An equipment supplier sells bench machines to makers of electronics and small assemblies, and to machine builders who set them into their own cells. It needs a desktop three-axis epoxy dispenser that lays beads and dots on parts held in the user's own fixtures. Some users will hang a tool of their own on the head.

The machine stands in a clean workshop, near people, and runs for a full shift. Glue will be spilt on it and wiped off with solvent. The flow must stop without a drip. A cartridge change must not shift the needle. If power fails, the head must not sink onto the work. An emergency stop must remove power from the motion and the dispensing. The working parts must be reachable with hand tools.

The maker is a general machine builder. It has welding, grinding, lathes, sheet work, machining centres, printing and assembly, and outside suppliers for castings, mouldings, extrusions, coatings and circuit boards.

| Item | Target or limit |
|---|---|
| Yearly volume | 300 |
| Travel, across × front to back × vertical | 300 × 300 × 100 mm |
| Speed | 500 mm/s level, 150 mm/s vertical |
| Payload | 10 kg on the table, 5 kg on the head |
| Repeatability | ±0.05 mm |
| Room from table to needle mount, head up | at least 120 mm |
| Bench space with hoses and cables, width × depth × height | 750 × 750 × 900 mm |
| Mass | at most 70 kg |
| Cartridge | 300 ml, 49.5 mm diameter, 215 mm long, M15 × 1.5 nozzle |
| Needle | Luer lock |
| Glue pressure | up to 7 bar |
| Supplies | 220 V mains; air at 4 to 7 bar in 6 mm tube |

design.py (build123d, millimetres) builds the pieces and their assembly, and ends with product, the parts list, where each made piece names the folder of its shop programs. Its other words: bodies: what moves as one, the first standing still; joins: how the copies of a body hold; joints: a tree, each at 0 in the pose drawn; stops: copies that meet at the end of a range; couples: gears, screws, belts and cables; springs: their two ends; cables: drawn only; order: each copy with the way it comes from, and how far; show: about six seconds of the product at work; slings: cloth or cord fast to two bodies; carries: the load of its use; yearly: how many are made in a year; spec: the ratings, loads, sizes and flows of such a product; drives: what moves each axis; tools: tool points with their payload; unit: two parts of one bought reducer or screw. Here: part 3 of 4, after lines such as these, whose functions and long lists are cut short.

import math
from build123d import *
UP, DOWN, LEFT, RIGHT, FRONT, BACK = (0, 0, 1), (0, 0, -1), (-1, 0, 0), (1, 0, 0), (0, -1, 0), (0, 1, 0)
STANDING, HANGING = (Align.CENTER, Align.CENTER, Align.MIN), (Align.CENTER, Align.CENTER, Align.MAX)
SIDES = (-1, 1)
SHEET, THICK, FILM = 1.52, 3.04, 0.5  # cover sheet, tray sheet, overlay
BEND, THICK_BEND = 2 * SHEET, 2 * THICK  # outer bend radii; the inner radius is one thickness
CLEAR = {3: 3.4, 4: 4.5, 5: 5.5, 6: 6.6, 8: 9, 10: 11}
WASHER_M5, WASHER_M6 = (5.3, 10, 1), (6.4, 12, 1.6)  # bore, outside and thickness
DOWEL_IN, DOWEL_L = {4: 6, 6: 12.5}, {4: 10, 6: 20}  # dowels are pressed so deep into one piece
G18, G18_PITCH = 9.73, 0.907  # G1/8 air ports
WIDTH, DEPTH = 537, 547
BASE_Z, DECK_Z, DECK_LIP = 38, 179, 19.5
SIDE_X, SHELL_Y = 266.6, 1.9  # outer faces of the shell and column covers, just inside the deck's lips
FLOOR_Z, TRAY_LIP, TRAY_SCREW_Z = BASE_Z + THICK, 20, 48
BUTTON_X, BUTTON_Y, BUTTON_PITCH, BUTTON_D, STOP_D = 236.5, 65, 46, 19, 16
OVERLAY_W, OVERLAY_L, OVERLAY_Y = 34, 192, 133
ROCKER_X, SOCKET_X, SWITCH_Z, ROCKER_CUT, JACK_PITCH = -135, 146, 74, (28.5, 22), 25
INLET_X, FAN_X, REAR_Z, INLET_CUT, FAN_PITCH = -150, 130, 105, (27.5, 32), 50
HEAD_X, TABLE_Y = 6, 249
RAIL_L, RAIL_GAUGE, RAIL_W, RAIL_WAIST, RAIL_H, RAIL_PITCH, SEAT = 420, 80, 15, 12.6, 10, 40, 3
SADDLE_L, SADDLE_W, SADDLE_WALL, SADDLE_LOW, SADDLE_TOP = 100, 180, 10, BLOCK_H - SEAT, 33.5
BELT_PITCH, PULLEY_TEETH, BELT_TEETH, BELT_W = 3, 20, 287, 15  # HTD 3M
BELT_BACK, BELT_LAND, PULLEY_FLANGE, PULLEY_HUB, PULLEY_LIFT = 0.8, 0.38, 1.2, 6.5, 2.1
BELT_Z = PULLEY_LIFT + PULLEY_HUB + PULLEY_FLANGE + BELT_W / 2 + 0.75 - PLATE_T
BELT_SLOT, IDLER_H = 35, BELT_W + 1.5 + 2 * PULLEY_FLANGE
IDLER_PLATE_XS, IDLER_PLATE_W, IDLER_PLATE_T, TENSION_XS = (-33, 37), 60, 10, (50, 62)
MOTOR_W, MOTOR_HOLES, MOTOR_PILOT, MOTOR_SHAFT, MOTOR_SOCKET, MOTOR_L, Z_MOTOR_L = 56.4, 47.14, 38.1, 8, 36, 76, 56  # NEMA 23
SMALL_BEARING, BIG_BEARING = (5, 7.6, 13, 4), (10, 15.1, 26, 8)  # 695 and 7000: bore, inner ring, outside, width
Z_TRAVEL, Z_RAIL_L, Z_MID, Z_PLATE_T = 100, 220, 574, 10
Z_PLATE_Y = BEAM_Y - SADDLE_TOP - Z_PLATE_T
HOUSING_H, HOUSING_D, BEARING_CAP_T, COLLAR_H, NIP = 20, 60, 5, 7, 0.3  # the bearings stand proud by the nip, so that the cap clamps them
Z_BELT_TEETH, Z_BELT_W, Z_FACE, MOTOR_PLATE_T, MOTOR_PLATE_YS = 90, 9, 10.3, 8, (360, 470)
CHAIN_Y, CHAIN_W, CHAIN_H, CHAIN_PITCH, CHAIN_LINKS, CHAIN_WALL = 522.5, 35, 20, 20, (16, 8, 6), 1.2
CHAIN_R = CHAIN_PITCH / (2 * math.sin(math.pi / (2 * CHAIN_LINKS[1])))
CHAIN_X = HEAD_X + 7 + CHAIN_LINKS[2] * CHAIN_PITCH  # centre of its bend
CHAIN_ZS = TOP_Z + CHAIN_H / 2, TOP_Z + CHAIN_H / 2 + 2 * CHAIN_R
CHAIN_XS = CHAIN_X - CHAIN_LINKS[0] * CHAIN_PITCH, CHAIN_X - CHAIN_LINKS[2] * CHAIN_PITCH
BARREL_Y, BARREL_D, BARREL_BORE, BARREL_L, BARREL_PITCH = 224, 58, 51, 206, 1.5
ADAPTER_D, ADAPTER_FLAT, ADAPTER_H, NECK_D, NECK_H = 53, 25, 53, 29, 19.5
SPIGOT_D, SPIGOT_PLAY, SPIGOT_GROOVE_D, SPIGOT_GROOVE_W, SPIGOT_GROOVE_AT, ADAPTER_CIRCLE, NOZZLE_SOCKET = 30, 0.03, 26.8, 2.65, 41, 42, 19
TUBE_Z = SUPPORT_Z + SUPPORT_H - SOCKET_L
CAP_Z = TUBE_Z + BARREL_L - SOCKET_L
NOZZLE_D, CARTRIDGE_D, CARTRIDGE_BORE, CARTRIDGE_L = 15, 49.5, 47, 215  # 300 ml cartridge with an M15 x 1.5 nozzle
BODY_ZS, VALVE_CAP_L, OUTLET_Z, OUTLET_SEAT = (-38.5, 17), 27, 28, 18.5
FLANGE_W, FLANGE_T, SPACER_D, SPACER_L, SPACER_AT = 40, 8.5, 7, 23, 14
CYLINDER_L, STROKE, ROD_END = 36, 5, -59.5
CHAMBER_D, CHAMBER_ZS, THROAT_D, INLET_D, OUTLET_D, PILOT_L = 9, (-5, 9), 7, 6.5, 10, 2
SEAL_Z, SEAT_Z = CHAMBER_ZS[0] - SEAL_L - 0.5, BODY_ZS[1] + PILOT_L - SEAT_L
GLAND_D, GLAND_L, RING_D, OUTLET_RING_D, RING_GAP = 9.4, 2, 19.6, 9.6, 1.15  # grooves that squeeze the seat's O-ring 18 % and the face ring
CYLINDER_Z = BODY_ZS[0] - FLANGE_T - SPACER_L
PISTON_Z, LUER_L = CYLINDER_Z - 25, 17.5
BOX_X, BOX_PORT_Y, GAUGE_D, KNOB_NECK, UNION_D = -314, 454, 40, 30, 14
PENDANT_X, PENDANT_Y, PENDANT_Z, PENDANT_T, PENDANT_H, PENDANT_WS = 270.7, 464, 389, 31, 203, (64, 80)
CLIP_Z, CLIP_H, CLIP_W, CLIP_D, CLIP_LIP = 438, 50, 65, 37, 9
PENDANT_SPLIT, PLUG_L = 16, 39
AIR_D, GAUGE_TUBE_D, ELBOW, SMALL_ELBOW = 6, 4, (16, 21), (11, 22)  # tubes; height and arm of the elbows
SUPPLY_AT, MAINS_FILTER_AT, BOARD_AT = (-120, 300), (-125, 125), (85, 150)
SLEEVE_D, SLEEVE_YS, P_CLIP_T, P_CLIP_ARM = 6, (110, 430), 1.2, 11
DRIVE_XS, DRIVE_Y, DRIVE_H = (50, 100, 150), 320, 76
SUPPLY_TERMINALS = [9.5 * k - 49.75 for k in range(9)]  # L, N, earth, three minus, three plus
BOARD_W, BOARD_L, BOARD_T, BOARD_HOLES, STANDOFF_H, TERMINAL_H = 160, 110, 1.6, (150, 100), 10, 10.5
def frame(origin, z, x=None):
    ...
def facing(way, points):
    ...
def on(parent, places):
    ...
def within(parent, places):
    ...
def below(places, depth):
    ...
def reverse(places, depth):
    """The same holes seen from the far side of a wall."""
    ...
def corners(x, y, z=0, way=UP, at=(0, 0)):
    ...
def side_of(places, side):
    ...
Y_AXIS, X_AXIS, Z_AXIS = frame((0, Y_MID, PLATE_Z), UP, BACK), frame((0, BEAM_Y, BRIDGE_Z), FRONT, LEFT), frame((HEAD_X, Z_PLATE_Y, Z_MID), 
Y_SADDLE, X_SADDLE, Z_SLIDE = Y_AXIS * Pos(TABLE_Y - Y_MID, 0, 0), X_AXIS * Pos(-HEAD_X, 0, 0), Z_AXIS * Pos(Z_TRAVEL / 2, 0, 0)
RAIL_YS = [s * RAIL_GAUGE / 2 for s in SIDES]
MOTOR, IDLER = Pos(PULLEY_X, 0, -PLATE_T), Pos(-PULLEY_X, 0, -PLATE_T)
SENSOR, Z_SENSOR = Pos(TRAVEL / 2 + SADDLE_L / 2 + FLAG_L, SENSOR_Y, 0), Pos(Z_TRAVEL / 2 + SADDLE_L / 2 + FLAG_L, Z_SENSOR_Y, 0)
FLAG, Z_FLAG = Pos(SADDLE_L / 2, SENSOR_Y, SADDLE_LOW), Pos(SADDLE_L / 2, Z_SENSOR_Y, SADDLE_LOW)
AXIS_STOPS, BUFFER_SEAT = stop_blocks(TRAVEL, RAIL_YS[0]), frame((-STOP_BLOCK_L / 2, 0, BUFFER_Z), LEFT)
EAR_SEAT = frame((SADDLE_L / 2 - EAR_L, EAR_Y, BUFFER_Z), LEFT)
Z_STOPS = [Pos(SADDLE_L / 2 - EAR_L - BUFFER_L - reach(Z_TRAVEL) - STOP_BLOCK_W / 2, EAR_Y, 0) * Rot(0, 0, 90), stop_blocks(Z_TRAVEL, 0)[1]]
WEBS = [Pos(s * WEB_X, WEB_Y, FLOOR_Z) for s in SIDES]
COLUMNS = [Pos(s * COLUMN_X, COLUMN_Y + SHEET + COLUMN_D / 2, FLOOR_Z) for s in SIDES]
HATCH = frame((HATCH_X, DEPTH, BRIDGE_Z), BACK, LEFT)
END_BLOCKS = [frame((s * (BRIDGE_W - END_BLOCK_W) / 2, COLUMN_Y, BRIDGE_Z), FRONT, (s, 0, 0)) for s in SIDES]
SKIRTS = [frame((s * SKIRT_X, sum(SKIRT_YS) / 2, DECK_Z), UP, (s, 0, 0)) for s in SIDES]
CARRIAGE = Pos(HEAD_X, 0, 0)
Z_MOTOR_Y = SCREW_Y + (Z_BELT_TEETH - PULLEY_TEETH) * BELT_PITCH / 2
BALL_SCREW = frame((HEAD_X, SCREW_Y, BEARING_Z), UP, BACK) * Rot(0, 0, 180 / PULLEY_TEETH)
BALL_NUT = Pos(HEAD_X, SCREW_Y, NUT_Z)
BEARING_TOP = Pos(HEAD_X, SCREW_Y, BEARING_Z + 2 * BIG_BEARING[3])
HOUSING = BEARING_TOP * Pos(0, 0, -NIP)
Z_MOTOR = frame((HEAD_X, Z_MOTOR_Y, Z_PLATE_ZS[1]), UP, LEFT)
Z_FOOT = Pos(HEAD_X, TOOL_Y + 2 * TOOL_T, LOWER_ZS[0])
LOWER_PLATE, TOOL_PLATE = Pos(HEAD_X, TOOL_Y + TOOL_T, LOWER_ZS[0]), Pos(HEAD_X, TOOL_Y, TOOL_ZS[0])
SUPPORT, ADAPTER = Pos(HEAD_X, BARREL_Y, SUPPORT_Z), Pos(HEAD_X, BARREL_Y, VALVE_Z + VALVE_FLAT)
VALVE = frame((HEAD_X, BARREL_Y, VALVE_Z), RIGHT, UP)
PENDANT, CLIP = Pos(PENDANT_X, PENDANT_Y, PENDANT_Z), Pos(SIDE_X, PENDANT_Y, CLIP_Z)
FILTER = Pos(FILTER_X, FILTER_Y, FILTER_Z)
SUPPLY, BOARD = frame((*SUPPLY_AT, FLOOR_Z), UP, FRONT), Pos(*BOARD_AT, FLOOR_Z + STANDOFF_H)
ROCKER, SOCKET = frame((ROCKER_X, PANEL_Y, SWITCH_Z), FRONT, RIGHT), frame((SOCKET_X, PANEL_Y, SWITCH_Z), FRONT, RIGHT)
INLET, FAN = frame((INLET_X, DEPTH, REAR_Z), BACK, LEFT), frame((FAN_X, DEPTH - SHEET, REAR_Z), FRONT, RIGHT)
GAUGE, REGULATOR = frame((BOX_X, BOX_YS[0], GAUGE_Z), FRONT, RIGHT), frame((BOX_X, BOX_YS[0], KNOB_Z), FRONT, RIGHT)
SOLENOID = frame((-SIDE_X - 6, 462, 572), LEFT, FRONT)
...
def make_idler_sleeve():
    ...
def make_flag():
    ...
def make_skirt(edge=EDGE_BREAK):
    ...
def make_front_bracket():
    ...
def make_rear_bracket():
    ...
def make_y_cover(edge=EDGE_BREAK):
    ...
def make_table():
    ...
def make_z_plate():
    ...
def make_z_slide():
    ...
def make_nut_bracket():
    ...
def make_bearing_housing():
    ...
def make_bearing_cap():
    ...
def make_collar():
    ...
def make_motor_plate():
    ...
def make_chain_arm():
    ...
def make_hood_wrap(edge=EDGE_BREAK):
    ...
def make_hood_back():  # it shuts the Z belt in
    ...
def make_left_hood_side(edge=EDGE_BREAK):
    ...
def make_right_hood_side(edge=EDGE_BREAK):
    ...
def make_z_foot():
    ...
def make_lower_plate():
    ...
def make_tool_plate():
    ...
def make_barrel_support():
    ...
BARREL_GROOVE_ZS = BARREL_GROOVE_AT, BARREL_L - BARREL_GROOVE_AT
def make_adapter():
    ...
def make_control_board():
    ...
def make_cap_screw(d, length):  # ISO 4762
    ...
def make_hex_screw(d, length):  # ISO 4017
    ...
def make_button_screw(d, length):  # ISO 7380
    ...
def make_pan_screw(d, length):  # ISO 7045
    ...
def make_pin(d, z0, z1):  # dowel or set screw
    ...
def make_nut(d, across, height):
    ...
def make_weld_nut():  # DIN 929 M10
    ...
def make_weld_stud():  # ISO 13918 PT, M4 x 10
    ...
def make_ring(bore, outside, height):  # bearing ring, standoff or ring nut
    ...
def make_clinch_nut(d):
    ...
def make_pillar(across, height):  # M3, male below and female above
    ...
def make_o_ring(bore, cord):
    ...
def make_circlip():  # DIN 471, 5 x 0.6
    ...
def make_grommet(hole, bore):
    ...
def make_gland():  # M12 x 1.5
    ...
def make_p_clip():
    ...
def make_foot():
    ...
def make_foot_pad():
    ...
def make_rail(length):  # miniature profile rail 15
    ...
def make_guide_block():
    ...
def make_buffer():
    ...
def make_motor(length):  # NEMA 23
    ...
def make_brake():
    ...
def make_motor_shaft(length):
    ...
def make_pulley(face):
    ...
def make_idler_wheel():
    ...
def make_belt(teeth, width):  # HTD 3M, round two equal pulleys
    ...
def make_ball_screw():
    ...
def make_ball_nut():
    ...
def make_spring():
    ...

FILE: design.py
def make_home_sensor():
    with BuildPart() as sensor:
        slab(-3.2, 11.8, -13, 13, 0, 3.2)
        slab(-3.2, 3.2, -6.7, 6.7, 0, 15.5)
        slab(-4, 4, -2.5, 2.5, 6.5, 15.5, Mode.SUBTRACT)
        drill(SENSOR_SCREWS, 3.2, 3.2)
    return sensor.part


def make_drag_chain():
    lower, bend, upper = CHAIN_LINKS
    middle, inside = sum(CHAIN_ZS) / 2, CHAIN_W / 2 - 0.4 - CHAIN_WALL
    pins = [(CHAIN_XS[0] + k * CHAIN_PITCH, CHAIN_ZS[0]) for k in range(lower)]
    pins += [(CHAIN_X + CHAIN_R * math.sin(k * math.pi / bend), middle - CHAIN_R * math.cos(k * math.pi / bend)) for k in range(bend)]
    pins += [(CHAIN_X - k * CHAIN_PITCH, CHAIN_ZS[1]) for k in range(upper + 1)]
    links = [Pos((a[0] + b[0]) / 2, (a[1] + b[1]) / 2) * Rot(0, 0, math.degrees(math.atan2(b[1] - a[1], b[0] - a[0]))) for a, b in zip(pins, pins[1:])]
    with BuildSketch(Plane.XZ) as cheeks:
        with Locations(*links):
            SlotCenterToCenter(CHAIN_PITCH, CHAIN_H - 0.6)
    with BuildSketch(Plane.XZ) as laps:
        with Locations(*links[::2]):
            SlotCenterToCenter(CHAIN_PITCH, CHAIN_H - 2.6)
        with Locations(*pins):
            Circle(3, mode=Mode.SUBTRACT)
    with BuildSketch(Plane.XZ) as bars:
        with Locations(*[link * Pos(0, s * (CHAIN_H - CHAIN_WALL) / 2) for link in links for s in SIDES]):
            Rectangle(CHAIN_PITCH - 5, CHAIN_WALL)
        with Locations(*[(x - 8, z - (CHAIN_H - CHAIN_WALL) / 2) for x, z in zip(CHAIN_XS, CHAIN_ZS)]):  # end brackets
            Rectangle(24, CHAIN_WALL)
    with BuildPart() as chain:
        extrude(bars.sketch, inside + 0.6, both=True)
        for s in SIDES:
            extrude(Pos(0, s * inside, 0) * cheeks.sketch, CHAIN_WALL, dir=(0, s, 0))
            extrude(Pos(0, s * (inside + CHAIN_WALL), 0) * laps.sketch, 0.4, dir=(0, s, 0))
        drill(within(Pos(0, CHAIN_Y, 0), CHAIN_SCREWS[0] + CHAIN_SCREWS[1]), CLEAR[3], CHAIN_WALL)
    return chain.part


# Bought electrics
def make_power_supply():
    with BuildPart() as supply:
        Box(215, 115, 30, align=STANDING)
        slab(90.5, 108, -58, 58, 19.5, 30, Mode.SUBTRACT)
        drill([Pos(99, y, 19.5) for y in SUPPLY_TERMINALS], 7, 2)
        drill([Pos(-50, 0, 30)], 58, 2)  # its fan
        slots([Pos(35, 8 * k, 30) for k in range(-5, 6)], 70, 4, 1)
        drill(within(SUPPLY, below(SUPPLY_SCREWS, THICK)), 4, 4)
    return supply.part


def make_stepper_drive():
    with BuildPart() as drive:
        slab(-17, 17, -60, 60, 0, 3)
        slab(-17, 17, -51, 51, 0, DRIVE_H - 10)
        for k in range(7):  # heat sink
            slab(8, 17, -51, 51, 8 + 8 * k, 13 + 8 * k, Mode.SUBTRACT)
        for y0, y1 in ((-47, -27), (-24, -10), (10, 40)):  # plugs for step, supply and motor
            slab(-7, 7, y0, y1, DRIVE_H - 10, DRIVE_H)
        drill([Pos(0, s * 56, 3) for s in SIDES], CLEAR[4], 3)
    return drive.part


def make_mains_filter():
    with BuildPart() as mains:
        window(Pos(0, 0, 1), 70, 20, 5, 1, Mode.ADD)
        window(Pos(0, 0, 28), 46, 40, 3, 28, Mode.ADD)
        for s in SIDES:
            slab(s * 10 - 3.15, s * 10 + 3.15, -28, 28, 15.6, 16.4)
        drill([Pos(s * 30, 0, 1) for s in SIDES], CLEAR[4], 1)
    return mains.part


def make_ring_terminal():
    with BuildPart() as terminal:
        peg(8.5, 0, 1)
        slab(0, 9, -2, 2, 0, 1)
        drill(facing(RIGHT, [(16, 0, 2.6)]), 5, 9, mode=Mode.ADD)
        peg(4.3, 0, 1, Mode.SUBTRACT)
    return terminal.part


def make_mains_inlet():  # IEC 60320 C14
    pins = ((-7, 3), (7, 3), (0, 7))
    with BuildPart() as inlet:
        window(Pos(0, 0, 3), 31, 36, 2, 3, Mode.ADD)
        window(Pos(0, 0, 3), 50, 12, 5, 3, Mode.ADD)
        window(Pos(), INLET_CUT[0] - 0.4, INLET_CUT[1] - 0.4, 2.3, 24, Mode.ADD)
        with BuildSketch(Plane.XY.offset(3)):
            Polygon((-12.3, -3.3), (12.3, -3.3), (12.3, 8.3), (7.3, 13.3), (-7.3, 13.3), (-12.3, 8.3), align=None)
        extrude(amount=-16.5, mode=Mode.SUBTRACT)
        for x, y in pins:
            slab(x - 1, x + 1, y - 2, y + 2, -14, 1.5)
            slab(x - 0.4, x + 0.4, y - 2.4, y + 2.4, -32, -24)
        window(Pos(0, -10.2, 3), 24, 8, 1, 0.6)  # fuse drawer
        drill(within(INLET, INLET_SCREWS), CLEAR[3], 3)
    return inlet.part


def make_fan():
    with BuildPart() as fan:
        window(Pos(0, 0, 25), 60, 60, 4, 25, Mode.ADD)
        peg(57, 0, 25, Mode.SUBTRACT)
        peg(31, 0, 23)
        with PolarLocations(22, 3), Locations((0, 0, 1.5)):
            Box(15, 3, 3)
        with PolarLocations(20.5, 7), Locations((0, 0, 13)):
            Box(13, 17, 1.2, rotation=(50, 0, 0))
        drill(corners(FAN_PITCH, FAN_PITCH, 25), 4.3, 25)
    return fan.part

def make_rocker_housing():
    length, width = ROCKER_CUT
    with BuildPart() as housing:
        window(Pos(0, 0, 2), 31, 25, 1, 2, Mode.ADD)
        slab(0.15 - length / 2, length / 2 - 0.15, 0.15 - width / 2, width / 2 - 0.15, -20, 0)
        for s in SIDES:  # snap wedges
            with BuildSketch(Plane.XZ):
                Polygon((s * (length / 2 - 0.2), -SHEET), (s * (length / 2 + 0.5), -SHEET), (s * (length / 2 - 0.2), -9), align=None)
            extrude(amount=5, both=True)
        slab(-12.7, 12.7, -9.7, 9.7, -12, 2, Mode.SUBTRACT)
        with Locations(*corners(12, 10, -24)):
            Box(0.8, 6.3, 8)
    return housing.part


def make_rocker():
    with BuildPart() as rocker:
        with BuildSketch(Plane.XZ):
            Polygon((-12.5, -12), (12.5, -12), (12.5, 2.2), (0, 2.6), (-11.5, 7), (-12.5, 2), align=None)
        extrude(amount=9.5, both=True)
    return rocker.part


def make_push_button():
    with BuildPart() as button:
        turned((0, -30), (16, -30), (16, -12), (BUTTON_D, -12), (BUTTON_D, 0), (22, 0), (22, 0.8), (19, 2), (15.6, 2), (15.6, 1), (15, 1), (15, 2), (0, 2))
    return button.part


def make_stop_switch():
    with BuildPart() as switch:
        turned((0, -30), (14, -30), (14, -10), (STOP_D, -10), (STOP_D, 0), (23, 0), (24, 10), (0, 10))
    return switch.part


def make_stop_head():
    with BuildPart() as head:
        turned((0, 10), (25, 10), (25.5, 17), (31, 17.5), (31, 22), (27, 24), (0, 24.7))
    return head.part


def make_socket():  # DE-9, female
    with BuildPart() as socket:
        window(Pos(0, 0, -SHEET), 31, 12.5, 1, 3, Mode.ADD)
        d_shell(Pos(0, 0, 4.8), 19, 9.8, 16.8, Mode.ADD)
        d_shell(Pos(0, 0, 4.8), 17.2, 8.4, 5, Mode.SUBTRACT)
        drill(JACKS, 3, 6)
    return socket.part


def make_plug():  # DE-9, moulded onto the pendant's cable
    with BuildPart() as plug:
        window(Pos(0, 0, 12), 34, 16, 2, 12, Mode.ADD)
        for z, width, height in ((12, 18, 15), (24, 16, 14), (27, 12, 12)):
            with BuildSketch(Plane.XY.offset(z)):
                RectangleRounded(width, height, 3)
        loft(ruled=True)
        turned((0, 27), (11, 27), (9, PLUG_L), (0, PLUG_L))
        for z in (30, 33, 36):  # strain relief
            turned((8, z), (12, z), (12, z + 1), (8, z + 1), mode=Mode.SUBTRACT)
        d_shell(Pos(), 16.9, 8.1, 4.5, Mode.ADD)
        drill(below(JACKS, -12), 3.2, 12)
    return plug.part


def make_thumb_screw():
    with BuildPart() as screw:
        turned((0, -16), (3, -16), (3, 0), (5, 0), (5, 4), (6.6, 6), (6.6, 15), (0, 15))
        slab(-4, 4, -0.4, 0.4, 14, 15, Mode.SUBTRACT)
    return screw.part


def pendant_half(x0, x1, face, radius):
    """One shell of the pendant, rounded on its outer face. It hangs in the clip by the shoulders of its grip."""
    (grip, head), waist = (w / 2 for w in PENDANT_WS), CLIP_Z + CLIP_H - PENDANT_Z - 1.5
    with BuildSketch(Plane.YZ.offset(x0)) as outline:
        Polygon((0, 0), (grip, 0), (grip, waist), (head, waist + 3 * (head - grip)), (head, PENDANT_H), (0, PENDANT_H), align=None)
        for corner, r in (((grip, 0), 10), ((head, waist + 3 * (head - grip)), 30), ((head, PENDANT_H), 12)):
            fillet(outline.vertices().sort_by_distance(corner)[0], r)
        mirror(about=Plane.YZ)
    extrude(outline.sketch, x1 - x0)
    fillet(faces().sort_by(Axis.X)[face].edges(), radius)


def make_pendant_back():
    with BuildPart() as back:
        pendant_half(0, PENDANT_SPLIT, 0, 6)
        window(frame((9, 0, PENDANT_H + 4), RIGHT, BACK), 36, 30, 11, 8, Mode.ADD)  # eye to hang it by
        drill(facing(RIGHT, [(9, 0, PENDANT_H + 9)]), 11, 8)
        d_shell(within(PENDANT, PLUGS)[1], 17.2, 8.4, 5, Mode.SUBTRACT)
        drill(within(PENDANT, on(PLUGS[1], JACKS)), 3, 5)
    return back.part


def make_pendant_front():
    with BuildPart() as front:
        pendant_half(PENDANT_SPLIT, PENDANT_T, -1, 4)
        window(PENDANT_SCREEN, 62, 50, 2, 1)
        window(PENDANT_KEYS, 50, 108, 3, 1)
    return front.part


def make_pendant_screen():
    with BuildPart() as screen:
        window(PENDANT_SCREEN, 62, 50, 2, 1, Mode.ADD)
    return screen.part


def make_pendant_keys():
    with BuildPart() as keys:
        window(PENDANT_KEYS, 50, 108, 3, 1, Mode.ADD)
        with Locations(PENDANT_KEYS), GridLocations(11.5, 13, 4, 8):
            Box(9, 9, 1.6)
    return keys.part


# Bought air parts. A push-in mouth takes 6 mm tube.
def release_collar(place):
    drill([place], 9, 2.5, mode=Mode.ADD)
    drill([place], 12.5, 1.5, mode=Mode.ADD)
    drill([place], AIR_D, 2.5)


def make_collars(mouths):
    with BuildPart() as collars:
        for mouth in mouths:
            release_collar(mouth)
    return collars.part


def elbow_mouth(height, arm):
    return frame((arm, 0, height), RIGHT)


def make_elbow_base(d, length, across):
    with BuildPart() as base:
        peg(d, -length, 0)
        hexagon(across, 0, 4)
        peg(d / 2, -length, 4, Mode.SUBTRACT)
    return base.part


def make_elbow(height, arm, throttle=False):
    mouth = below([elbow_mouth(height, arm)], 2.5)
    with BuildPart() as elbow:
        peg(9.4, 4, height + 4)
        drill(mouth, 9, arm - 2.5, mode=Mode.ADD)
        drill(mouth, 12, 11, mode=Mode.ADD)
        peg(4, 4, height + 2.5, Mode.SUBTRACT)
        drill(mouth, 3.6, arm - 2.5)
        drill(mouth, AIR_D, 10)
        if throttle:  # needle and lock nut
            hexagon(7, height + 4, height + 6)
            turned((0, height + 6), (3, height + 6), (3, height + 9), (6, height + 9), (6, height + 12), (0, height + 12))
    return elbow.part


def make_tee():
    with BuildPart() as tee:
        drill(below(TEE_MOUTHS[:1], 2.5), 12.5, 37, mode=Mode.ADD)
        drill(below(TEE_MOUTHS[2:], 2.5), 11.5, 18.5, mode=Mode.ADD)
        drill(facing(FRONT, [(8, -3, -8)]), 8, 6, mode=Mode.ADD)  # fixing eye
        drill(facing(FRONT, [(8, -3, -8)]), 3.2, 6)
        drill(TEE_MOUTHS[:1], AIR_D, 42)
        drill(TEE_MOUTHS[2:], AIR_D, 13)
        drill(TEE_MOUTHS[2:], 4, 21)
    return tee.part


def make_union():
    with BuildPart() as union:
        turned((AIR_D, -17.5), (12, -17.5), (12, -10), (UNION_D, -10), (UNION_D, 3), (12.5, 3), (12.5, 9.5), (AIR_D, 9.5))
        hexagon(17, 0, 3)
        peg(AIR_D, 0, 3, Mode.SUBTRACT)
    return union.part


def make_gauge_case():
    with BuildPart() as case:
        turned((0, -34), (G18, -34), (G18, -24), (GAUGE_D, -24), (GAUGE_D, 0), (47, 0), (47, 2), (43, 5), (38, 5), (38, -4), (0, -4))
    return case.part


def make_gauge_fitting():
    with BuildPart() as fitting:
        hexagon(13, 0, 11)
        peg(10, 11, 22)
        peg(G18, 0, 8, Mode.SUBTRACT)
        peg(3, 8, 12, Mode.SUBTRACT)
        peg(GAUGE_TUBE_D, 12, 22, Mode.SUBTRACT)
    return fitting.part


def make_gauge_dial():
    with BuildPart() as dial:
        peg(38, -4, -3)
        with PolarLocations(15.5, 21, -45, 283.5), Locations((0, 0, -3)):
            Box(3, 0.5, 0.6, mode=Mode.SUBTRACT)
    return dial.part


def make_gauge_pointer():
    with BuildPart() as pointer:
        peg(4, -3, -1)
        with BuildSketch(Plane.XY.offset(-2)):
            with Locations(Rot(0, 0, 215)):
                Polygon((-8, -1.2), (15, -0.3), (15, 0.3), (-8, 1.2), align=None)
        extrude(amount=0.6)
    return pointer.part


def make_gauge_glass():
    with BuildPart() as glass:
        peg(38, 2, 3.5)
    return glass.part


def make_regulator():
    with BuildPart() as regulator:
        window(Pos(0, 0, -SHEET), 40, 40, 5, 36, Mode.ADD)
        peg(KNOB_NECK, -SHEET, 16)
        drill(REGULATOR_MOUTHS, 11, 8, mode=Mode.ADD)
        drill(REGULATOR_MOUTHS[:2], AIR_D, 10)
        drill(REGULATOR_MOUTHS[2:], GAUGE_TUBE_D, 10)
    return regulator.part


def make_knob(low, high, d):
    with BuildPart() as knob:
        turned((0, low), (d, low), (d - 1.5, high - 1.5), (d - 4.5, high), (0, high))
        with PolarLocations(d / 2, 12), Locations((0, 0, low + 4)):  # flutes
            Cylinder(1.4, high - low, align=STANDING, mode=Mode.SUBTRACT)
    return knob.part


def make_solenoid_valve():
    with BuildPart() as valve:
        slab(-36, 20, -11, 11, 0, 15)
        slab(20, 50, -9, 9, 0.5, 14.5)  # coil
        drill(SOLENOID_MOUTHS, 11, 8, mode=Mode.ADD)
        drill(SOLENOID_MOUTHS, AIR_D, 10)
        drill(within(SOLENOID, SOLENOID_SCREWS), 3.2, 15)
    return valve.part


def make_dump_valve():
    with BuildPart() as valve:
        window(Pos(0, 0, 15), 32, 18, 3, 15, Mode.ADD)
        drill(DUMP_MOUTHS, 12.5, 20, mode=Mode.ADD)
        peg(16, 15, 23)
        window(Pos(0, 0, 33), 5, 24, 2, 10, Mode.ADD)  # knob
        drill(DUMP_MOUTHS, AIR_D, 13)
        drill(within(DUMP_VALVE, DUMP_SCREWS), CLEAR[3], 15)
    return valve.part


def make_filter_head():
    with BuildPart() as head:
        window(Pos(), 38, 38, 5, 38, Mode.ADD)
        peg(KNOB_NECK, 0, 12)
        drill(facing(LEFT, [(-29, 0, -22)]), 12, 11, mode=Mode.ADD)
        drill(facing(LEFT, [(-51, 0, -22)]), GAUGE_D, 22, mode=Mode.ADD)  # its gauge
        drill(facing(LEFT, [(-51, 0, -22)]), GAUGE_D - 4, 1.5)
        drill(within(FILTER, FILTER_ELBOWS), G18, 8)
        drill(within(FILTER, FILTER_ELBOWS), 5, 19)
    return head.part


def make_filter_bowl():
    with BuildPart() as bowl:
        turned((28, -38), (32, -38), (30, -79), (22, -86), (6, -86), (6, -84), (20, -84), (26, -78))
    return bowl.part


def make_filter_element():
    with BuildPart() as element:
        turned((0, -38), (16, -38), (16, -53), (22, -55), (0, -55))
    return element.part


def make_filter_drain():
    with BuildPart() as drain:
        turned((0, -80), (6, -80), (6, -90), (3, -90), (3, -97), (0, -97))
    return drain.part


def make_cylinder():
    back, half = CYLINDER_Z - CYLINDER_L, FLANGE_W / 2
    holes = corners(2 * SPACER_AT, 2 * SPACER_AT, back + 6, DOWN)
    with BuildPart() as cylinder:
        window(Pos(0, 0, CYLINDER_Z), FLANGE_W, FLANGE_W, 2.5, CYLINDER_L, Mode.ADD)
        for x0, x1 in ((-7.5, -1), (1, 7.5)):  # grooves of the profile
            slab(x0, x1, half - 2, half, back, CYLINDER_Z, Mode.SUBTRACT)
            for s in SIDES:
                slab(s * (half - 2), s * half, x0, x1, back, CYLINDER_Z, Mode.SUBTRACT)
        peg(25, PISTON_Z, PISTON_Z + 8 + STROKE, Mode.SUBTRACT)
        peg(10.06, PISTON_Z, CYLINDER_Z, Mode.SUBTRACT)
        peg(26, CYLINDER_Z - 1, CYLINDER_Z, Mode.SUBTRACT)
        counterbore(holes, 4, CYLINDER_L, 6, 7.5)
        drill(CYLINDER_PORTS, 5, 4)
    return cylinder.part


def make_cylinder_rod():
    with BuildPart() as rod:
        turned((0, PISTON_Z), (24.9, PISTON_Z), (24.9, PISTON_Z + 8), (10, PISTON_Z + 8), (10, ROD_END), (5, ROD_END), (5, ROD_END - 10), (0, ROD_END - 10))
        for s in SIDES:
            slab(s * 4, s * 6, -5, 5, ROD_END - 4, ROD_END, Mode.SUBTRACT)
    return rod.part


def make_luer_adapter():  # male Luer lock
    with BuildPart() as luer:
        turned((0, -7), (6, -7), (6, 0), (9, 0), (9, 15.5), (7.6, 15.5), (7.6, 8.5), (4.5, 8.5), (3.95, LUER_L), (0, LUER_L))
        hexagon(10, 0, 7)
        peg(2.5, -7, LUER_L, Mode.SUBTRACT)
    return luer.part


def make_cartridge():
    with BuildPart() as cartridge:
        turned((11, -18), (NOZZLE_D, -18), (NOZZLE_D, 0), (CARTRIDGE_D, 0), (CARTRIDGE_D, CARTRIDGE_L), (CARTRIDGE_BORE, CARTRIDGE_L), (CARTRIDGE_BORE, 1.5), (11, 1.5))
    return cartridge.part


def make_cartridge_piston():
    with BuildPart() as piston:
        turned((0, 175), (CARTRIDGE_BORE, 175), (CARTRIDGE_BORE, 200), (CARTRIDGE_BORE - 2.4, 200), (CARTRIDGE_BORE - 2.4, 176.5), (0, 176.5))
    return piston.part


# Assembly. Each step notes where its copies stand, what body carries them and what they are joined to.
PLACES, BODIES, JOINS = {}, {"frame": []}, []
HOME = [Pos()]


def heading(place, way):
    return tuple(round(c, 4) + 0.0 for c in (place * Pos(way)).position - place.position)


def put(parts, places=HOME, way=UP, body="frame", travel=50, join=(), **words):
    """Steps for a piece, or the parts of a unit (with a body each, if they differ), at each place. It comes from way, in its own frame."""
    parts = parts.split(", ")
    bodies = body.split(", ") if ", " in body else [body] * len(parts)
    steps = {}
    for k, place in enumerate(places):
        for part, owner in zip(parts, bodies):
            PLACES.setdefault(part, []).append(place)
            BODIES.setdefault(owner, []).append(last(part))
            steps.setdefault((heading(place, way), k if parts[1:] else 0), []).append(last(part))
        JOINS.extend([last(parts[0]), other, join[0]] for other in join[1:])
    return [{"put": copies, "from": list(key[0]), "travel": travel, **words} for key, copies in steps.items()]


def last(part):
    return f"{part}-{len(PLACES[part])}"


def group(name, way, travel, *steps):
    return [{"group": name, "steps": sum(steps, [])}, {"put": ["@" + name], "from": list(way), "travel": travel}]


def clinched(sheet, d, screws, depth, body="frame"):
    """Clinch nuts in the far side of a sheet."""
    return put(f"Clinch nut M{d}", reverse(screws, depth), body=body, travel=10, join=("press", last(sheet)))  # the sheet flows into the shank's undercut


def as_one(*steps):
    return [{**steps[0][0], "put": [copy for step in steps for copy in step[0]["put"]]}]


def washered(places, **words):
    """Screws in slots."""
    return put("Washer M5", places, **words) + put("Cap screw M5x20", below(places, -WASHER_M5[2]), **words)


def pulley(piece, place, body):
    return put(piece, [place], body=body) + put("Set screw M4x5", on(place, SET_SCREWS), body=body)


def motor(axis, parts, place, carrier, wheel):
    """The last of the parts is its shaft."""
    bodies = ", ".join([carrier] * parts.count(",") + [f"{axis} rotor"])
    return group(f"{axis} motor", heading(place, DOWN), 40, put(parts, [place], body=bodies), pulley(wheel, place, f"{axis} rotor"))


def doweled(piece, d, places, body="frame"):
    return put({4: "Small dowel", 6: "Dowel"}[d], below(places, DOWEL_IN[d]), body=body, travel=25, join=("press", last(piece)))


def jack(axis, d, length, seat, depth, body="frame"):
    """A fully threaded screw whose tip pushes on what lies so deep behind its seat, and its lock nut."""
    return group(f"{axis} jack", heading(seat, UP), length, put(f"Hex screw M{d}x{length}", below([seat], depth - length), body=body), put(f"Nut M{d}", [seat], DOWN, body, length))


def guides(axis, rail, length, ys, slide, carrier, mover, sensor, stops, buffered):
    """The stop blocks go on once the guide blocks are on their rails; buffered: those that carry a buffer."""
    return (put(rail, [axis * Pos(0, y, 0) for y in ys], body=carrier) + put("Cap screw M3x12", on(axis, rail_screws(length, ys)), body=carrier)
            + put("Guide block", on(slide, blocks(ys)[1::2]), LEFT, mover, length) + put("Guide block", on(slide, blocks(ys)[::2]), LEFT, mover, length)
            + put("Stop block", on(axis, stops), body=carrier) + put("Cap screw M5x25", [screw for stop in stops for screw in on(axis * stop, STOP_BLOCK_SCREWS)], body=carrier)
            + put("Buffer", [axis * stop * BUFFER_SEAT for stop in buffered], body=carrier, travel=8) + put("Home sensor", [axis * sensor], body=carrier)
            + put("Cap screw M3x10", on(axis * sensor, SENSOR_SCREWS), body=carrier))


def flag(place, body):
    return put("Flag", [place], body=body) + put("Cap screw M3x6", on(place, FLAG_SCREWS), body=body, travel=10)


def belt_drive(name, axis, saddle, mover):
    """Motor, idler, belt, clamp and guides of the X or Y axis."""
    idler, wheel = axis * IDLER, f"{name} idler"

    def bearing(k, way):
        return put("Idler outer ring, Idler inner ring", [idler * Pos(0, 0, IDLER_BEARING_ZS[k])], way, f"{wheel}, frame", 15, ("press", last("Idler wheel")))

    steps = motor(name, "Motor, Motor shaft", axis * MOTOR, "frame", "Pulley") + put("Cap screw M5x16", on(axis * MOTOR, MOTOR_SCREWS), travel=90)
    steps += group(wheel, heading(idler, DOWN), 40, put("Idler plate", [idler]), put("Idler axle", [idler], join=("press", last("Idler plate"))),
                   group(wheel + " wheel", heading(idler, UP), 30, put("Idler wheel", [idler * Rot(0, 0, 180 / PULLEY_TEETH)], body=wheel),
                         bearing(0, DOWN), put("Idler sleeve", [idler * Pos(0, 0, IDLER_BEARING_ZS[0] + SMALL_BEARING[3])]), bearing(1, UP)),
                   put("Circlip", [idler * Pos(0, 0, CIRCLIP_Z)], travel=10, join=("snap", last("Idler axle"))))
    steps += washered(on(idler, IDLER_SCREWS))
    steps += put("Belt", [axis * Pos(0, 0, BELT_Z)], in_place="wound")  # it is looped over the slack pulleys
    steps += put("Tension block", [idler], DOWN) + put("Cap screw M5x20", on(idler, TENSION_SCREWS)) + jack(name, 5, 35, idler * JACK_SEAT, TENSION_XS[1] - IDLER_PLATE_XS[1])
    steps += put("Belt clamp", [saddle], body=mover) + put("Clamp plate", [saddle], body=mover) + put("Button screw M3x10", on(saddle, GRIP_SCREWS), body=mover, travel=15)
    return steps + guides(axis, "Rail", RAIL_L, RAIL_YS, saddle, "frame", mover, SENSOR, AXIS_STOPS, AXIS_STOPS)


def saddle_on(place, body):
    return (group(f"{body} saddle", heading(place, UP), 50, put("Saddle", [place], body=body), doweled("Saddle", 4, on(place, SADDLE_DOWELS + block_pins(RAIL_YS[0])), body))
            + put("Cap screw M3x10", on(place, block_screws(RAIL_YS)), body=body) + put("Button screw M4x10", on(place, CLAMP_SCREWS), body=body) + flag(place * FLAG, body))


def terminal_on(seat):
    return put("Earth terminal", below(seat, 1), travel=15) + put("Lock washer", seat, travel=15)


def earthed(sheet, studs):
    """Studs are welded to the bare sheet; a washer round each one's flange backs its terminal."""
    seats = below(studs, -WASHER_M6[2] - 1)
    return put("Weld stud", studs, join=("weld", last(sheet))) + put("Washer M6", studs, travel=15) + terminal_on(seats) + put("Nut M4", below(seats, -LOCK_WASHER[2]), travel=15)


def base_steps():
    steps = put("Base tray") + put("Weld nut", below(FEET, -FLOOR_Z), join=("weld", "Base tray-1")) + earthed("Base tray", TRAY_STUDS) + put("Base web", WEBS) + put("Cap screw M6x16", TRAY_SCREWS[:6])
    steps += group("mains sleeve", RIGHT, 30, put("Mains sleeve", [SLEEVE]), put("P-clip", P_CLIPS[:1], BACK, travel=120, join=("clamp", "Mains sleeve-1")),
                   put("P-clip", P_CLIPS[1:], FRONT, travel=80, join=("clamp", "Mains sleeve-1"))) + put("Button screw M4x8", P_CLIP_SCREWS)
    for k, foot in enumerate(FEET, 1):
        steps += group(f"foot {k}", DOWN, 30, put("Foot, Foot pad", [foot]), put("Nut M10", [foot * Pos(0, 0, BASE_Z - 8.4)]))
    steps += put("Power supply", [SUPPLY]) + put("Stepper drive", [Pos(x, DRIVE_Y, FLOOR_Z) for x in DRIVE_XS]) + put("Mains filter", [Pos(*MAINS_FILTER_AT, FLOOR_Z)])
    steps += put("Button screw M4x6", SUPPLY_SCREWS + DRIVE_SCREWS + MAINS_FILTER_SCREWS)
    steps += put("Board pillar", STANDOFFS) + put("Control board", [BOARD]) + put("Button screw M3x6", below(STANDOFFS, -STANDOFF_H - BOARD_T))
    steps += group("Y axis", UP, 200, put("Top plate", [Y_AXIS]), doweled("Top plate", 6, PLATE_DOWELS), terminal_on(EARTH_SEAT), put("Button screw M4x8", below(EARTH_SEAT, -LOCK_WASHER[2])),
                   belt_drive("Y", Y_AXIS, Y_SADDLE, "table"))
    steps += put("Cap screw M6x20", PLATE_SCREWS)
    steps += group("front panel", FRONT, 60, put("Front panel"), earthed("Front panel", EARTH_STUDS[:1]), put("Rocker housing, Rocker", [ROCKER], join=("snap", "Front panel-1")),
                   put("Pendant socket", [SOCKET], DOWN), put("Jack post", on(SOCKET, [j * Rot(0, 0, 90) for j in JACKS])))
    steps += put("Pan screw M4x8", PANEL_SCREWS)
    steps += group("rear panel", BACK, 60, put("Rear panel"), earthed("Rear panel", EARTH_STUDS[1:2]), clinched("Rear panel", 3, INLET_SCREWS, 3 + SHEET),
                   put("Mains inlet", [INLET]), put("Pan screw M3x8", INLET_SCREWS), put("Fan", [FAN]), put("Pan screw M4x35", FAN_SCREWS), put("Nyloc nut M4", reverse(FAN_SCREWS, SHEET + 25)),
                   put("Cable gland", [GLAND]), put("Gland nut", reverse([GLAND], SHEET)))
    steps += put("Pan screw M4x8", REAR_SCREWS)
    steps += group("deck", UP, 100, put("Deck"), clinched("Deck", 3, OVERLAY_SCREW, FILM + SHEET),
                   put("Button overlay", [Pos(BUTTON_X, OVERLAY_Y, DECK_Z)], join=("glue", "Deck-1")), put("Pan screw M3x6", OVERLAY_SCREW),
                   put("Push button", BUTTONS), put("Button nut", reverse(BUTTONS, FILM + SHEET)), put("Stop switch, Stop head", [STOP]), put("Stop nut", reverse([STOP], FILM + SHEET)))
    # The shell drops out from under the deck's lips and slides forward, which lays open the electrics and the Y belt's tensioner.
    steps += [{"group": "shell", "steps": put("Base shell") + earthed("Base shell", EARTH_STUDS[2:]) + clinched("Base shell", 4, LIP_SCREWS, WIDTH / 2 - SIDE_X + SHEET)}, {"put": ["@shell"], "path": [[0, 0, -18], [0, -420, 0]]}]
    steps += put("Button screw M4x8", LIP_SCREWS) + put("Pan screw M4x8", SHELL_SCREWS + DECK_SCREWS)
    steps += put("Skirt", SKIRTS) + put("Button screw M4x10", SKIRT_SCREWS) + saddle_on(Y_SADDLE, "table")
    steps += group("front bracket", UP, 50, put("Front bracket"), clinched("Front bracket", 3, COVER_FRONT_SCREWS, BEND)) + put("Button screw M4x10", BRACKET_SCREWS[:2])
    steps += group("rear bracket", UP, 50, put("Rear bracket"), clinched("Rear bracket", 4, COVER_REAR_SCREWS, BEND)) + put("Button screw M4x10", BRACKET_SCREWS[2:])
    steps += put("Y cover") + put("Pan screw M3x8", COVER_FRONT_SCREWS) + put("Button screw M4x8", COVER_REAR_SCREWS)
    return steps + put("Table", [Y_SADDLE * Pos(0, 0, SADDLE_TOP)], body="table") + put("Cap screw M4x16", on(Y_SADDLE, SADDLE_SCREWS), body="table")


def sideways(copy, side, *onward):
    """A step for what is pushed sideways onto its dowels."""
    return [{"put": [copy], "path": [[side * (DOWEL_L[6] - DOWEL_IN[6] + 1), 0, 0], *onward]}]


def column_on(side):
    """A column slides onto the dowels before its bolts go in, and comes off the same way."""
    put("Column", side_of(COLUMNS, side))
    return sideways(last("Column"), side, [0, 170, 0]) + put("Cap screw M8x25", side_of(PLATE_BOLTS, side)) + put("Cap screw M6x16", side_of(TRAY_SCREWS[6:], side), travel=20)


def bridge_steps():
    steps = column_on(-1) + group("X axis", UP, 200, put("Beam", [X_AXIS]), doweled("Beam", 6, BEAM_DOWELS), belt_drive("X", X_AXIS, X_SADDLE, "carriage"), saddle_on(X_SADDLE, "carriage"))[:1]
    steps += sideways("@X axis", 1, [0, 0, 200]) + put("Cap screw M8x25", side_of(BEAM_BOLTS, -1)) + column_on(1) + put("Cap screw M8x25", side_of(BEAM_BOLTS, 1))
    steps += group("left cover", LEFT, 50, put("Left column cover"), clinched("Left column cover", 4, BOX_SCREWS + FILTER_SCREWS, BEND))
    steps += group("right cover", RIGHT, 50, put("Right column cover"), clinched("Right column cover", 4, CLIP_SCREWS, BEND))
    steps += put("Pan screw M4x8", COLUMN_SCREWS + SKIRTING_SCREWS) + put("End block", END_BLOCKS) + put("Cap screw M5x20", END_BLOCK_SCREWS)
    steps += put("Bridge cover", [X_AXIS]) + put("Pan screw M4x10", BRIDGE_SCREWS)
    steps += group("roof", BACK, 170, put("Bridge roof"), clinched("Bridge roof", 3, CHAIN_SCREWS[0], CHAIN_WALL + SHEET), clinched("Bridge roof", 3, HATCH_SCREWS, BEND),
                   put("Large grommet", [BRIDGE_GROMMET], join=("snap", "Bridge roof-1")))
    return steps + put("Button screw M4x8", ROOF_SCREWS + SOFFIT_SCREWS) + put("Bridge hatch", [HATCH]) + put("Pan screw M3x6", HATCH_SCREWS)

def z_steps():
    fixed, moving, turning = {"body": "carriage"}, {"body": "slide"}, {"body": "Z screw"}
    width, wheel = BIG_BEARING[3], BALL_SCREW * Pos(0, 0, SCREW_END)
    steps = group("Z axis", FRONT, 100, put("Z plate", [Z_AXIS], **fixed), guides(Z_AXIS, "Z rail", Z_RAIL_L, [0], Z_SLIDE, "carriage", "slide", Z_SENSOR, Z_STOPS, Z_STOPS[1:]),
                  group("slide", FRONT, 50, put("Z slide", [Z_SLIDE], **moving), doweled("Z slide", 4, on(Z_SLIDE, block_pins(0)), "slide"), put("Buffer", [Z_SLIDE * EAR_SEAT], travel=8, **moving),
                        flag(Z_SLIDE * Z_FLAG, "slide")),
                  put("Cap screw M3x10", on(Z_SLIDE, block_screws([0])), **moving), jack("Z", 4, 45, Z_JACK_SEAT, Z_MOTOR_Y - MOTOR_W / 2 - Z_PLATE_Y, "carriage"),
                  group("screw", FRONT, 70, as_one(put("Ball screw", [BALL_SCREW], **turning), put("Ball nut", [BALL_NUT], **moving)),
                        put("Nut bracket", [BALL_NUT], DOWN, travel=170, **moving), put("Cap screw M4x20", on(BALL_NUT, NUT_SCREWS), **moving), put("Bearing housing", [HOUSING], travel=70, **fixed),
                        doweled("Bearing housing", 4, HOUSING_DOWELS, "carriage"),
                        *[put("Screw inner ring, Screw outer ring", [BALL_SCREW * Pos(0, 0, z)], body="Z screw, carriage", travel=60) for z in (0, width)],
                        put("Bearing cap", [BEARING_TOP], **fixed), put("Cap screw M4x12", on(BEARING_TOP, BEARING_CAP_SCREWS), **fixed), put("Collar", [BEARING_TOP], **turning),
                        *[put("Lock nut", [BEARING_TOP * Pos(0, 0, COLLAR_H + z)], **turning) for z in (0, 5)], pulley("Z pulley", wheel, "Z screw")),
                  put("Cap screw M4x16", HOUSING_SCREWS, **fixed), put("Cap screw M4x30", NUT_BRACKET_SCREWS, **moving),  # the bracket is tightened last, where the nut has set it
                  group("Z drive", UP, 70, put("Motor plate", [Z_MOTOR], **fixed), motor("Z", "Z motor, Z brake, Z motor shaft", Z_MOTOR, "carriage", "Z pulley"),
                        put("Cap screw M5x12", on(Z_MOTOR, MOTOR_SCREWS), travel=70, **fixed)),
                  washered(MOTOR_PLATE_SCREWS, **fixed), put("Z belt", [Z_BELT], in_place="wound", **fixed),  # it is looped over the slack pulleys
                  group("hood back", BACK, 50, put("Hood back", [CARRIAGE], **fixed), put("Grommet", HOOD_GROMMETS, join=("snap", "Hood back-1"), **fixed)),
                  put("Chain arm", [CARRIAGE], BACK, **fixed), put("Cap screw M4x12", ARM_SCREWS, **fixed))[:1]
    steps += [{"put": ["@Z axis"], "path": [[0, -5, 0], [0, 0, 15], [0, -200, 0]]}]  # the brake is lifted over the saddle
    steps += put("Cap screw M4x16", on(X_SADDLE, SADDLE_SCREWS), **fixed)
    steps += put("Nut M4", SPRING_PEGS[:1], **moving) + put("Nut M4", SPRING_PEGS[1:], **fixed) + put("Balance spring", [SPRING], RIGHT, **fixed)
    steps += put("Cap screw M4x20", below(SPRING_PEGS[:1], -12), **moving) + put("Cap screw M4x20", below(SPRING_PEGS[1:], -12), **fixed)
    steps += put("Drag chain", [Pos(0, CHAIN_Y, 0)], BACK) + put("Pan screw M3x6", CHAIN_SCREWS[0]) + put("Pan screw M3x6", CHAIN_SCREWS[1], **fixed)
    steps += group("hood", UP, 350, put("Hood wrap", [CARRIAGE], **fixed), put("Right hood side", [CARRIAGE], RIGHT, join=("weld", "Hood wrap-1"), **fixed),
                   put("Left hood side", [CARRIAGE], LEFT, join=("weld", "Hood wrap-1"), **fixed), clinched("Left hood side", 4, HOSE_PEG, SHEET, "carriage"), put("Nut M4", HOSE_PEG, **fixed),
                   put("Cap screw M4x16", below(HOSE_PEG, -11), **fixed))
    return steps + put("Pan screw M3x8", HOOD_SCREWS, **fixed)


def head_steps():
    moving, left, right = {"body": "slide"}, *BODY_ZS
    barrel, cartridge = Pos(HEAD_X, BARREL_Y, TUBE_Z), ADAPTER * Pos(0, 0, ADAPTER_H)
    steps = put("Z foot", [Z_FOOT], FRONT, **moving) + put("Lower plate", [LOWER_PLATE], FRONT, **moving) + put("Black screw M5x40", LOWER_SCREWS, **moving) + put("Black screw M4x5", SPARE_SCREWS, **moving)
    steps += group("tool plate", FRONT, 50, put("Tool plate", [TOOL_PLATE], **moving), put("Barrel support", [SUPPORT], FRONT, **moving), put("Black screw M5x16", SUPPORT_SCREWS, **moving),
                   doweled("Barrel support", 4, ADAPTER_DOWEL, "slide"))
    steps += put("Black screw M5x14", TOOL_SCREWS, **moving)
    steps += group("adapter", DOWN, 50, put("Adapter", [ADAPTER], **moving), put("Spigot O-ring", below([ADAPTER], -SPIGOT_GROOVE_AT), **moving), put("Face O-ring", below([cartridge], RING_GAP / 2), **moving))
    steps += put("Black screw M4x16", ADAPTER_SCREWS, **moving)
    steps += group("tube", UP, 50, put("Barrel tube", [barrel], **moving), *[put("Barrel O-ring", below([barrel], -z), way, **moving) for z, way in zip(BARREL_GROOVE_ZS, (DOWN, UP))])
    steps += put("Cartridge, Cartridge piston", [cartridge], travel=240, **moving)
    steps += put("Barrel cap", [Pos(HEAD_X, BARREL_Y, CAP_Z)], **moving) + put("Elbow base, Elbow, Elbow collar", [BARREL_ELBOW], **moving)
    # The cylinder floats on its spacers until it has been stroked a few times, and is tightened where the spool has centred it.
    steps += group("valve", DOWN, 50, put("Valve body", [VALVE], **moving), put("Rod seal", [VALVE * Pos(0, 0, SEAL_Z)], DOWN, **moving),
                   put("Gland bush", [VALVE * Pos(0, 0, left - PILOT_L)], DOWN, **moving), put("Valve flange", [VALVE], DOWN, **moving), put("Black screw M4x16", on(VALVE, FLANGE_SCREWS), **moving),
                   put("Seat O-ring", [VALVE * Pos(0, 0, SEAT_Z - GLAND_L / 2)], **moving), put("Valve seat", [VALVE * Pos(0, 0, SEAT_Z)], **moving),
                   group("cylinder", LEFT, 100, put("Air cylinder, Cylinder rod", [VALVE], body="slide, spool"),
                         group("spool", RIGHT, 50, put("Spool", [VALVE], body="spool"), put("Thin nut M5", [VALVE * Pos(0, 0, ROD_END)], DOWN, "spool")),
                         put("Small elbow base, Small elbow, Small elbow collar", on(VALVE, CYLINDER_PORTS), **moving)),
                   put("Spacer", on(VALVE, SPACERS[:1]), BACK, **moving), put("Spacer", on(VALVE, SPACERS[1:]), FRONT, **moving), put("Black screw M4x60", on(VALVE, CYLINDER_SCREWS), travel=70, **moving),
                   put("Face O-ring", [VALVE * Pos(0, 0, right + RING_GAP / 2)], **moving), put("Valve cap", [VALVE], **moving), put("Black screw M4x25", on(VALVE, VALVE_CAP_SCREWS), **moving),
                   put("Outlet O-ring", below([VALVE * OUTLET], RING_GAP / 2), **moving), put("Luer adapter", [VALVE * OUTLET], **moving), put("Inlet O-ring", [ADAPTER * Pos(0, 0, RING_GAP / 2)], **moving))
    steps += put("Cap screw M3x30", on(VALVE, INLET_BOLTS), **moving) + put("Cable tie", TIES, join=("tie", "Tool plate-1"), in_place="tied", **moving)
    return steps + put("Hose tie", HOSE_TIES, in_place="tied", **moving) + put("Small hose tie", [PAIR_TIE], DOWN, in_place="tied")


def air_steps():
    steps = group("air box", LEFT, 50, put("Air box"), clinched("Air box", 3, LID_SCREWS, BEND), put("Standoff", below(SOLENOID_SCREWS, 21), DOWN, join=("press", "Air box-1")),
                  put("Union, Union collars", UNIONS), put("Union nut", reverse(UNIONS, SHEET), travel=25), put("Grommet", BOX_GROMMETS[:1], join=("snap", "Air box-1")),
                  put("Gauge, Gauge dial, Gauge pointer, Gauge glass", [GAUGE]), put("Gauge nut", reverse([GAUGE], SHEET), travel=40), put("Gauge fitting", [GAUGE_FITTING], travel=20),
                  put("Regulator, Regulator knob", [REGULATOR], DOWN, travel=110), put("Regulator nut", [REGULATOR * Rot(0, 0, 10)], travel=60),
                  put("Solenoid valve", [SOLENOID], travel=110, way=LEFT), put("Pan screw M3x20", SOLENOID_SCREWS, travel=25))
    steps += put("Button screw M4x8", BOX_SCREWS, travel=15)
    steps += group("lid", LEFT, 110, put("Air box lid"), put("Grommet", BOX_GROMMETS[1:], join=("snap", "Air box lid-1")),
                   clinched("Air box lid", 3, DUMP_SCREWS, 15 + SHEET), put("Dump valve", [DUMP_VALVE]), put("Pan screw M3x20", DUMP_SCREWS)) + put("Pan screw M3x6", LID_SCREWS)
    steps += put("Filter bracket", [FILTER], LEFT) + put("Button screw M4x8", FILTER_SCREWS)
    steps += put("Filter head, Filter knob, Filter element, Filter bowl, Filter drain", [FILTER], DOWN) + put("Filter nut", [FILTER * Pos(0, 0, SHEET)])
    steps += put("Elbow base, Elbow, Elbow collar", FILTER_ELBOWS, travel=15) + put("Tee, Tee collars", [TEE], RIGHT)
    steps += put("Pendant clip", [CLIP], RIGHT) + put("Button screw M4x8", CLIP_SCREWS)
    steps += put("Pendant back, Pendant front, Pendant screen, Pendant keys", [PENDANT], travel=110, join=("rests", "Pendant clip-1"))
    return steps + put("Plug", PLUGS) + put("Thumb screw", [p for plug in PLUGS for p in on(plug, below(JACKS, -12))])


ORDER = base_steps() + bridge_steps() + z_steps() + head_steps() + air_steps()


def copies(name, shape):
    return [place * shape for place in PLACES[name]]


if __name__ == "__main__":
    assembly = Compound(children=[
        *copies("Base tray", make_base_tray()),  # Base tray
        *copies("Weld nut", make_weld_nut()),  # Weld nut
        *copies("Base web", make_base_web()),  # Base web
        *copies("Column", make_column()),  # Column
        *copies("Cap screw M6x16", make_cap_screw(6, 16)),  # Cap screw M6x16
        *copies("Mains sleeve", make_ring(SLEEVE_D - 0.8, SLEEVE_D, SLEEVE_YS[1] - SLEEVE_YS[0])),  # Mains sleeve
        *copies("P-clip", make_p_clip()),  # P-clip
        *copies("Foot", make_foot()),  # Foot
        *copies("Foot pad", make_foot_pad()),  # Foot pad
        *copies("Nut M10", make_nut(10, 16, 8.4)),  # Nut M10
        *copies("Power supply", make_power_supply()),  # Power supply
        *copies("Stepper drive", make_stepper_drive()),  # Stepper drive
        *copies("Mains filter", make_mains_filter()),  # Mains filter
        *copies("Earth terminal", make_ring_terminal()),  # Earth terminal
        *copies("Lock washer", make_ring(*LOCK_WASHER)),  # Lock washer
        *copies("Button screw M4x6", make_button_screw(4, 6)),  # Button screw M4x6
        *copies("Board pillar", make_pillar(5.5, STANDOFF_H)),  # Board pillar
        *copies("Control board", make_control_board()),  # Control board
        *copies("Button screw M3x6", make_button_screw(3, 6)),  # Button screw M3x6
        *copies("Top plate", make_top_plate()),  # Top plate
        *copies("Motor", make_motor(MOTOR_L)),  # Motor
        *copies("Motor shaft", make_motor_shaft(MOTOR_L)),  # Motor shaft
        *copies("Pulley", make_pulley(IDLER_H - 2 * PULLEY_FLANGE)),  # Pulley
        *copies("Set screw M4x5", make_pin(4, -5, 0)),  # Set screw M4x5
        *copies("Cap screw M5x16", make_cap_screw(5, 16)),  # Cap screw M5x16
        *copies("Idler plate", make_idler_plate()),  # Idler plate
        *copies("Idler axle", make_idler_axle()),  # Idler axle
        *copies("Idler wheel", make_idler_wheel()),  # Idler wheel
        *copies("Idler outer ring", make_ring(SMALL_BEARING[1] + 0.6, *SMALL_BEARING[2:])),  # Idler outer ring
        *copies("Idler inner ring", make_ring(*SMALL_BEARING[:2], SMALL_BEARING[3])),  # Idler inner ring
        *copies("Idler sleeve", make_idler_sleeve()),  # Idler sleeve
        *copies("Circlip", make_circlip()),  # Circlip
        *copies("Washer M5", make_ring(*WASHER_M5)),  # Washer M5
        *copies("Cap screw M5x20", make_cap_screw(5, 20)),  # Cap screw M5x20
        *copies("Belt", make_belt(BELT_TEETH, BELT_W)),  # Belt
        *copies("Tension block", make_tension_block()),  # Tension block
        *copies("Hex screw M5x35", make_hex_screw(5, 35)),  # Hex screw M5x35
        *copies("Nut M5", make_nut(5, 8, 4.7)),  # Nut M5
        *copies("Belt clamp", make_belt_clamp()),  # Belt clamp
        *copies("Clamp plate", make_clamp_plate()),  # Clamp plate
        *copies("Button screw M3x10", make_button_screw(3, 10)),  # Button screw M3x10
        *copies("Rail", make_rail(RAIL_L)),  # Rail
        *copies("Cap screw M3x12", make_cap_screw(3, 12)),  # Cap screw M3x12
        *copies("Guide block", make_guide_block()),  # Guide block
        *copies("Stop block", make_stop_block()),  # Stop block
        *copies("Cap screw M5x25", make_cap_screw(5, 25)),  # Cap screw M5x25
        *copies("Buffer", make_buffer()),  # Buffer
        *copies("Home sensor", make_home_sensor()),  # Home sensor
        *copies("Cap screw M3x10", make_cap_screw(3, 10)),  # Cap screw M3x10
        *copies("Cap screw M6x20", make_cap_screw(6, 20)),  # Cap screw M6x20
        *copies("Cap screw M8x25", make_cap_screw(8, 25)),  # Cap screw M8x25
        *copies("Dowel", make_pin(6, 0, DOWEL_L[6])),  # Dowel
        *copies("Front panel", make_front_panel()),  # Front panel
        *copies("Weld stud", make_weld_stud()),  # Weld stud
        *copies("Washer M6", make_ring(*WASHER_M6)),  # Washer M6
        *copies("Nut M4", make_nut(4, 7, 3.2)),  # Nut M4
        *copies("Rocker housing", make_rocker_housing()),  # Rocker housing
        *copies("Rocker", make_rocker()),  # Rocker
        *copies("Pendant socket", make_socket()),  # Pendant socket
        *copies("Jack post", make_pillar(5, 5)),  # Jack post
        *copies("Pan screw M4x8", make_pan_screw(4, 8)),  # Pan screw M4x8
        *copies("Rear panel", make_rear_panel()),  # Rear panel
        *copies("Clinch nut M3", make_clinch_nut(3)),  # Clinch nut M3
        *copies("Mains inlet", make_mains_inlet()),  # Mains inlet
        *copies("Pan screw M3x8", make_pan_screw(3, 8)),  # Pan screw M3x8
        *copies("Fan", make_fan()),  # Fan
        *copies("Pan screw M4x35", make_pan_screw(4, 35)),  # Pan screw M4x35
        *copies("Nyloc nut M4", make_nut(4, 7, 5)),  # Nyloc nut M4
        *copies("Cable gland", make_gland()),  # Cable gland
        *copies("Gland nut", make_nut(12, 15, 5)),  # Gland nut
        *copies("Deck", make_deck()),  # Deck
        *copies("Button overlay", make_button_overlay()),  # Button overlay
        *copies("Pan screw M3x6", make_pan_screw(3, 6)),  # Pan screw M3x6
        *copies("Push button", make_push_button()),  # Push button
        *copies("Button nut", make_nut(BUTTON_D, 22, 3)),  # Button nut
        *copies("Stop switch", make_stop_switch()),  # Stop switch
        *copies("Stop head", make_stop_head()),  # Stop head
        *copies("Stop nut", make_ring(STOP_D, 21, 4)),  # Stop nut
        *copies("Base shell", make_base_shell()),  # Base shell
        *copies("Clinch nut M4", make_clinch_nut(4)),  # Clinch nut M4
        *copies("Button screw M4x8", make_button_screw(4, 8)),  # Button screw M4x8
        *copies("Skirt", make_skirt()),  # Skirt
        *copies("Button screw M4x10", make_button_screw(4, 10)),  # Button screw M4x10
        *copies("Saddle", make_saddle()),  # Saddle
        *copies("Small dowel", make_pin(4, 0, DOWEL_L[4])),  # Small dowel
        *copies("Flag", make_flag()),  # Flag
        *copies("Cap screw M3x6", make_cap_screw(3, 6)),  # Cap screw M3x6
        *copies("Front bracket", make_front_bracket()),  # Front bracket
        *copies("Rear bracket", make_rear_bracket()),  # Rear bracket
        *copies("Y cover", make_y_cover()),  # Y cover
        *copies("Table", make_table()),  # Table
        *copies("Cap screw M4x16", make_cap_screw(4, 16)),  # Cap screw M4x16
        *copies("Beam", make_beam()),  # Beam
        *copies("Left column cover", make_left_column_cover()),  # Left column cover
        *copies("Right column cover", make_right_column_cover()),  # Right column cover
        *copies("End block", make_end_block()),  # End block
        *copies("Bridge cover", make_bridge_cover()),  # Bridge cover
        *copies("Pan screw M4x10", make_pan_screw(4, 10)),  # Pan screw M4x10
        *copies("Bridge roof", make_bridge_roof()),  # Bridge roof
        *copies("Large grommet", make_grommet(20, 15)),  # Large grommet
        *copies("Bridge hatch", make_bridge_hatch()),  # Bridge hatch
        *copies("Z plate", make_z_plate()),  # Z plate
        *copies("Z rail", make_rail(Z_RAIL_L)),  # Z rail
        *copies("Z slide", make_z_slide()),  # Z slide
        *copies("Ball screw", make_ball_screw()),  # Ball screw
        *copies("Ball nut", make_ball_nut()),  # Ball nut
        *copies("Nut bracket", make_nut_bracket()),  # Nut bracket
        *copies("Cap screw M4x20", make_cap_screw(4, 20)),  # Cap screw M4x20
        *copies("Bearing housing", make_bearing_housing()),  # Bearing housing
        *copies("Screw inner ring", make_ring(*BIG_BEARING[:2], BIG_BEARING[3])),  # Screw inner ring
        *copies("Screw outer ring", make_ring(BIG_BEARING[1] + 0.6, *BIG_BEARING[2:])),  # Screw outer ring
        *copies("Bearing cap", make_bearing_cap()),  # Bearing cap
        *copies("Cap screw M4x12", make_cap_screw(4, 12)),  # Cap screw M4x12
        *copies("Collar", make_collar()),  # Collar
        *copies("Lock nut", make_nut(10, 16, 5)),  # Lock nut
        *copies("Z pulley", make_pulley(Z_FACE)),  # Z pulley
        *copies("Cap screw M4x30", make_cap_screw(4, 30)),  # Cap screw M4x30
        *copies("Motor plate", make_motor_plate()),  # Motor plate
        *copies("Z motor", make_motor(Z_MOTOR_L)),  # Z motor
        *copies("Z brake", make_brake()),  # Z brake
        *copies("Z motor shaft", make_motor_shaft(Z_MOTOR_L)),  # Z motor shaft
        *copies("Cap screw M5x12", make_cap_screw(5, 12)),  # Cap screw M5x12
        *copies("Z belt", make_belt(Z_BELT_TEETH, Z_BELT_W)),  # Z belt
        *copies("Hex screw M4x45", make_hex_screw(4, 45)),  # Hex screw M4x45
        *copies("Hood back", make_hood_back()),  # Hood back
        *copies("Chain arm", make_chain_arm()),  # Chain arm
        *copies("Z foot", make_z_foot()),  # Z foot
        *copies("Balance spring", make_spring()),  # Balance spring
        *copies("Drag chain", make_drag_chain()),  # Drag chain
        *copies("Hood wrap", make_hood_wrap()),  # Hood wrap
        *copies("Right hood side", make_right_hood_side()),  # Right hood side
        *copies("Left hood side", make_left_hood_side()),  # Left hood side
        *copies("Lower plate", make_lower_plate()),  # Lower plate
        *copies("Black screw M5x40", make_cap_screw(5, 40)),  # Black screw M5x40
        *copies("Black screw M5x16", make_cap_screw(5, 16)),  # Black screw M5x16
        *copies("Black screw M4x5", make_cap_screw(4, 5)),  # Black screw M4x5
        *copies("Tool plate", make_tool_plate()),  # Tool plate
        *copies("Barrel support", make_barrel_support()),  # Barrel support
        *copies("Black screw M5x14", make_cap_screw(5, 14)),  # Black screw M5x14
        *copies("Adapter", make_adapter()),  # Adapter
        *copies("Spigot O-ring", make_o_ring(26, 2)),  # Spigot O-ring
        *copies("Face O-ring", make_o_ring(16, 1.5)),  # Face O-ring
        *copies("Cartridge", make_cartridge()),  # Cartridge
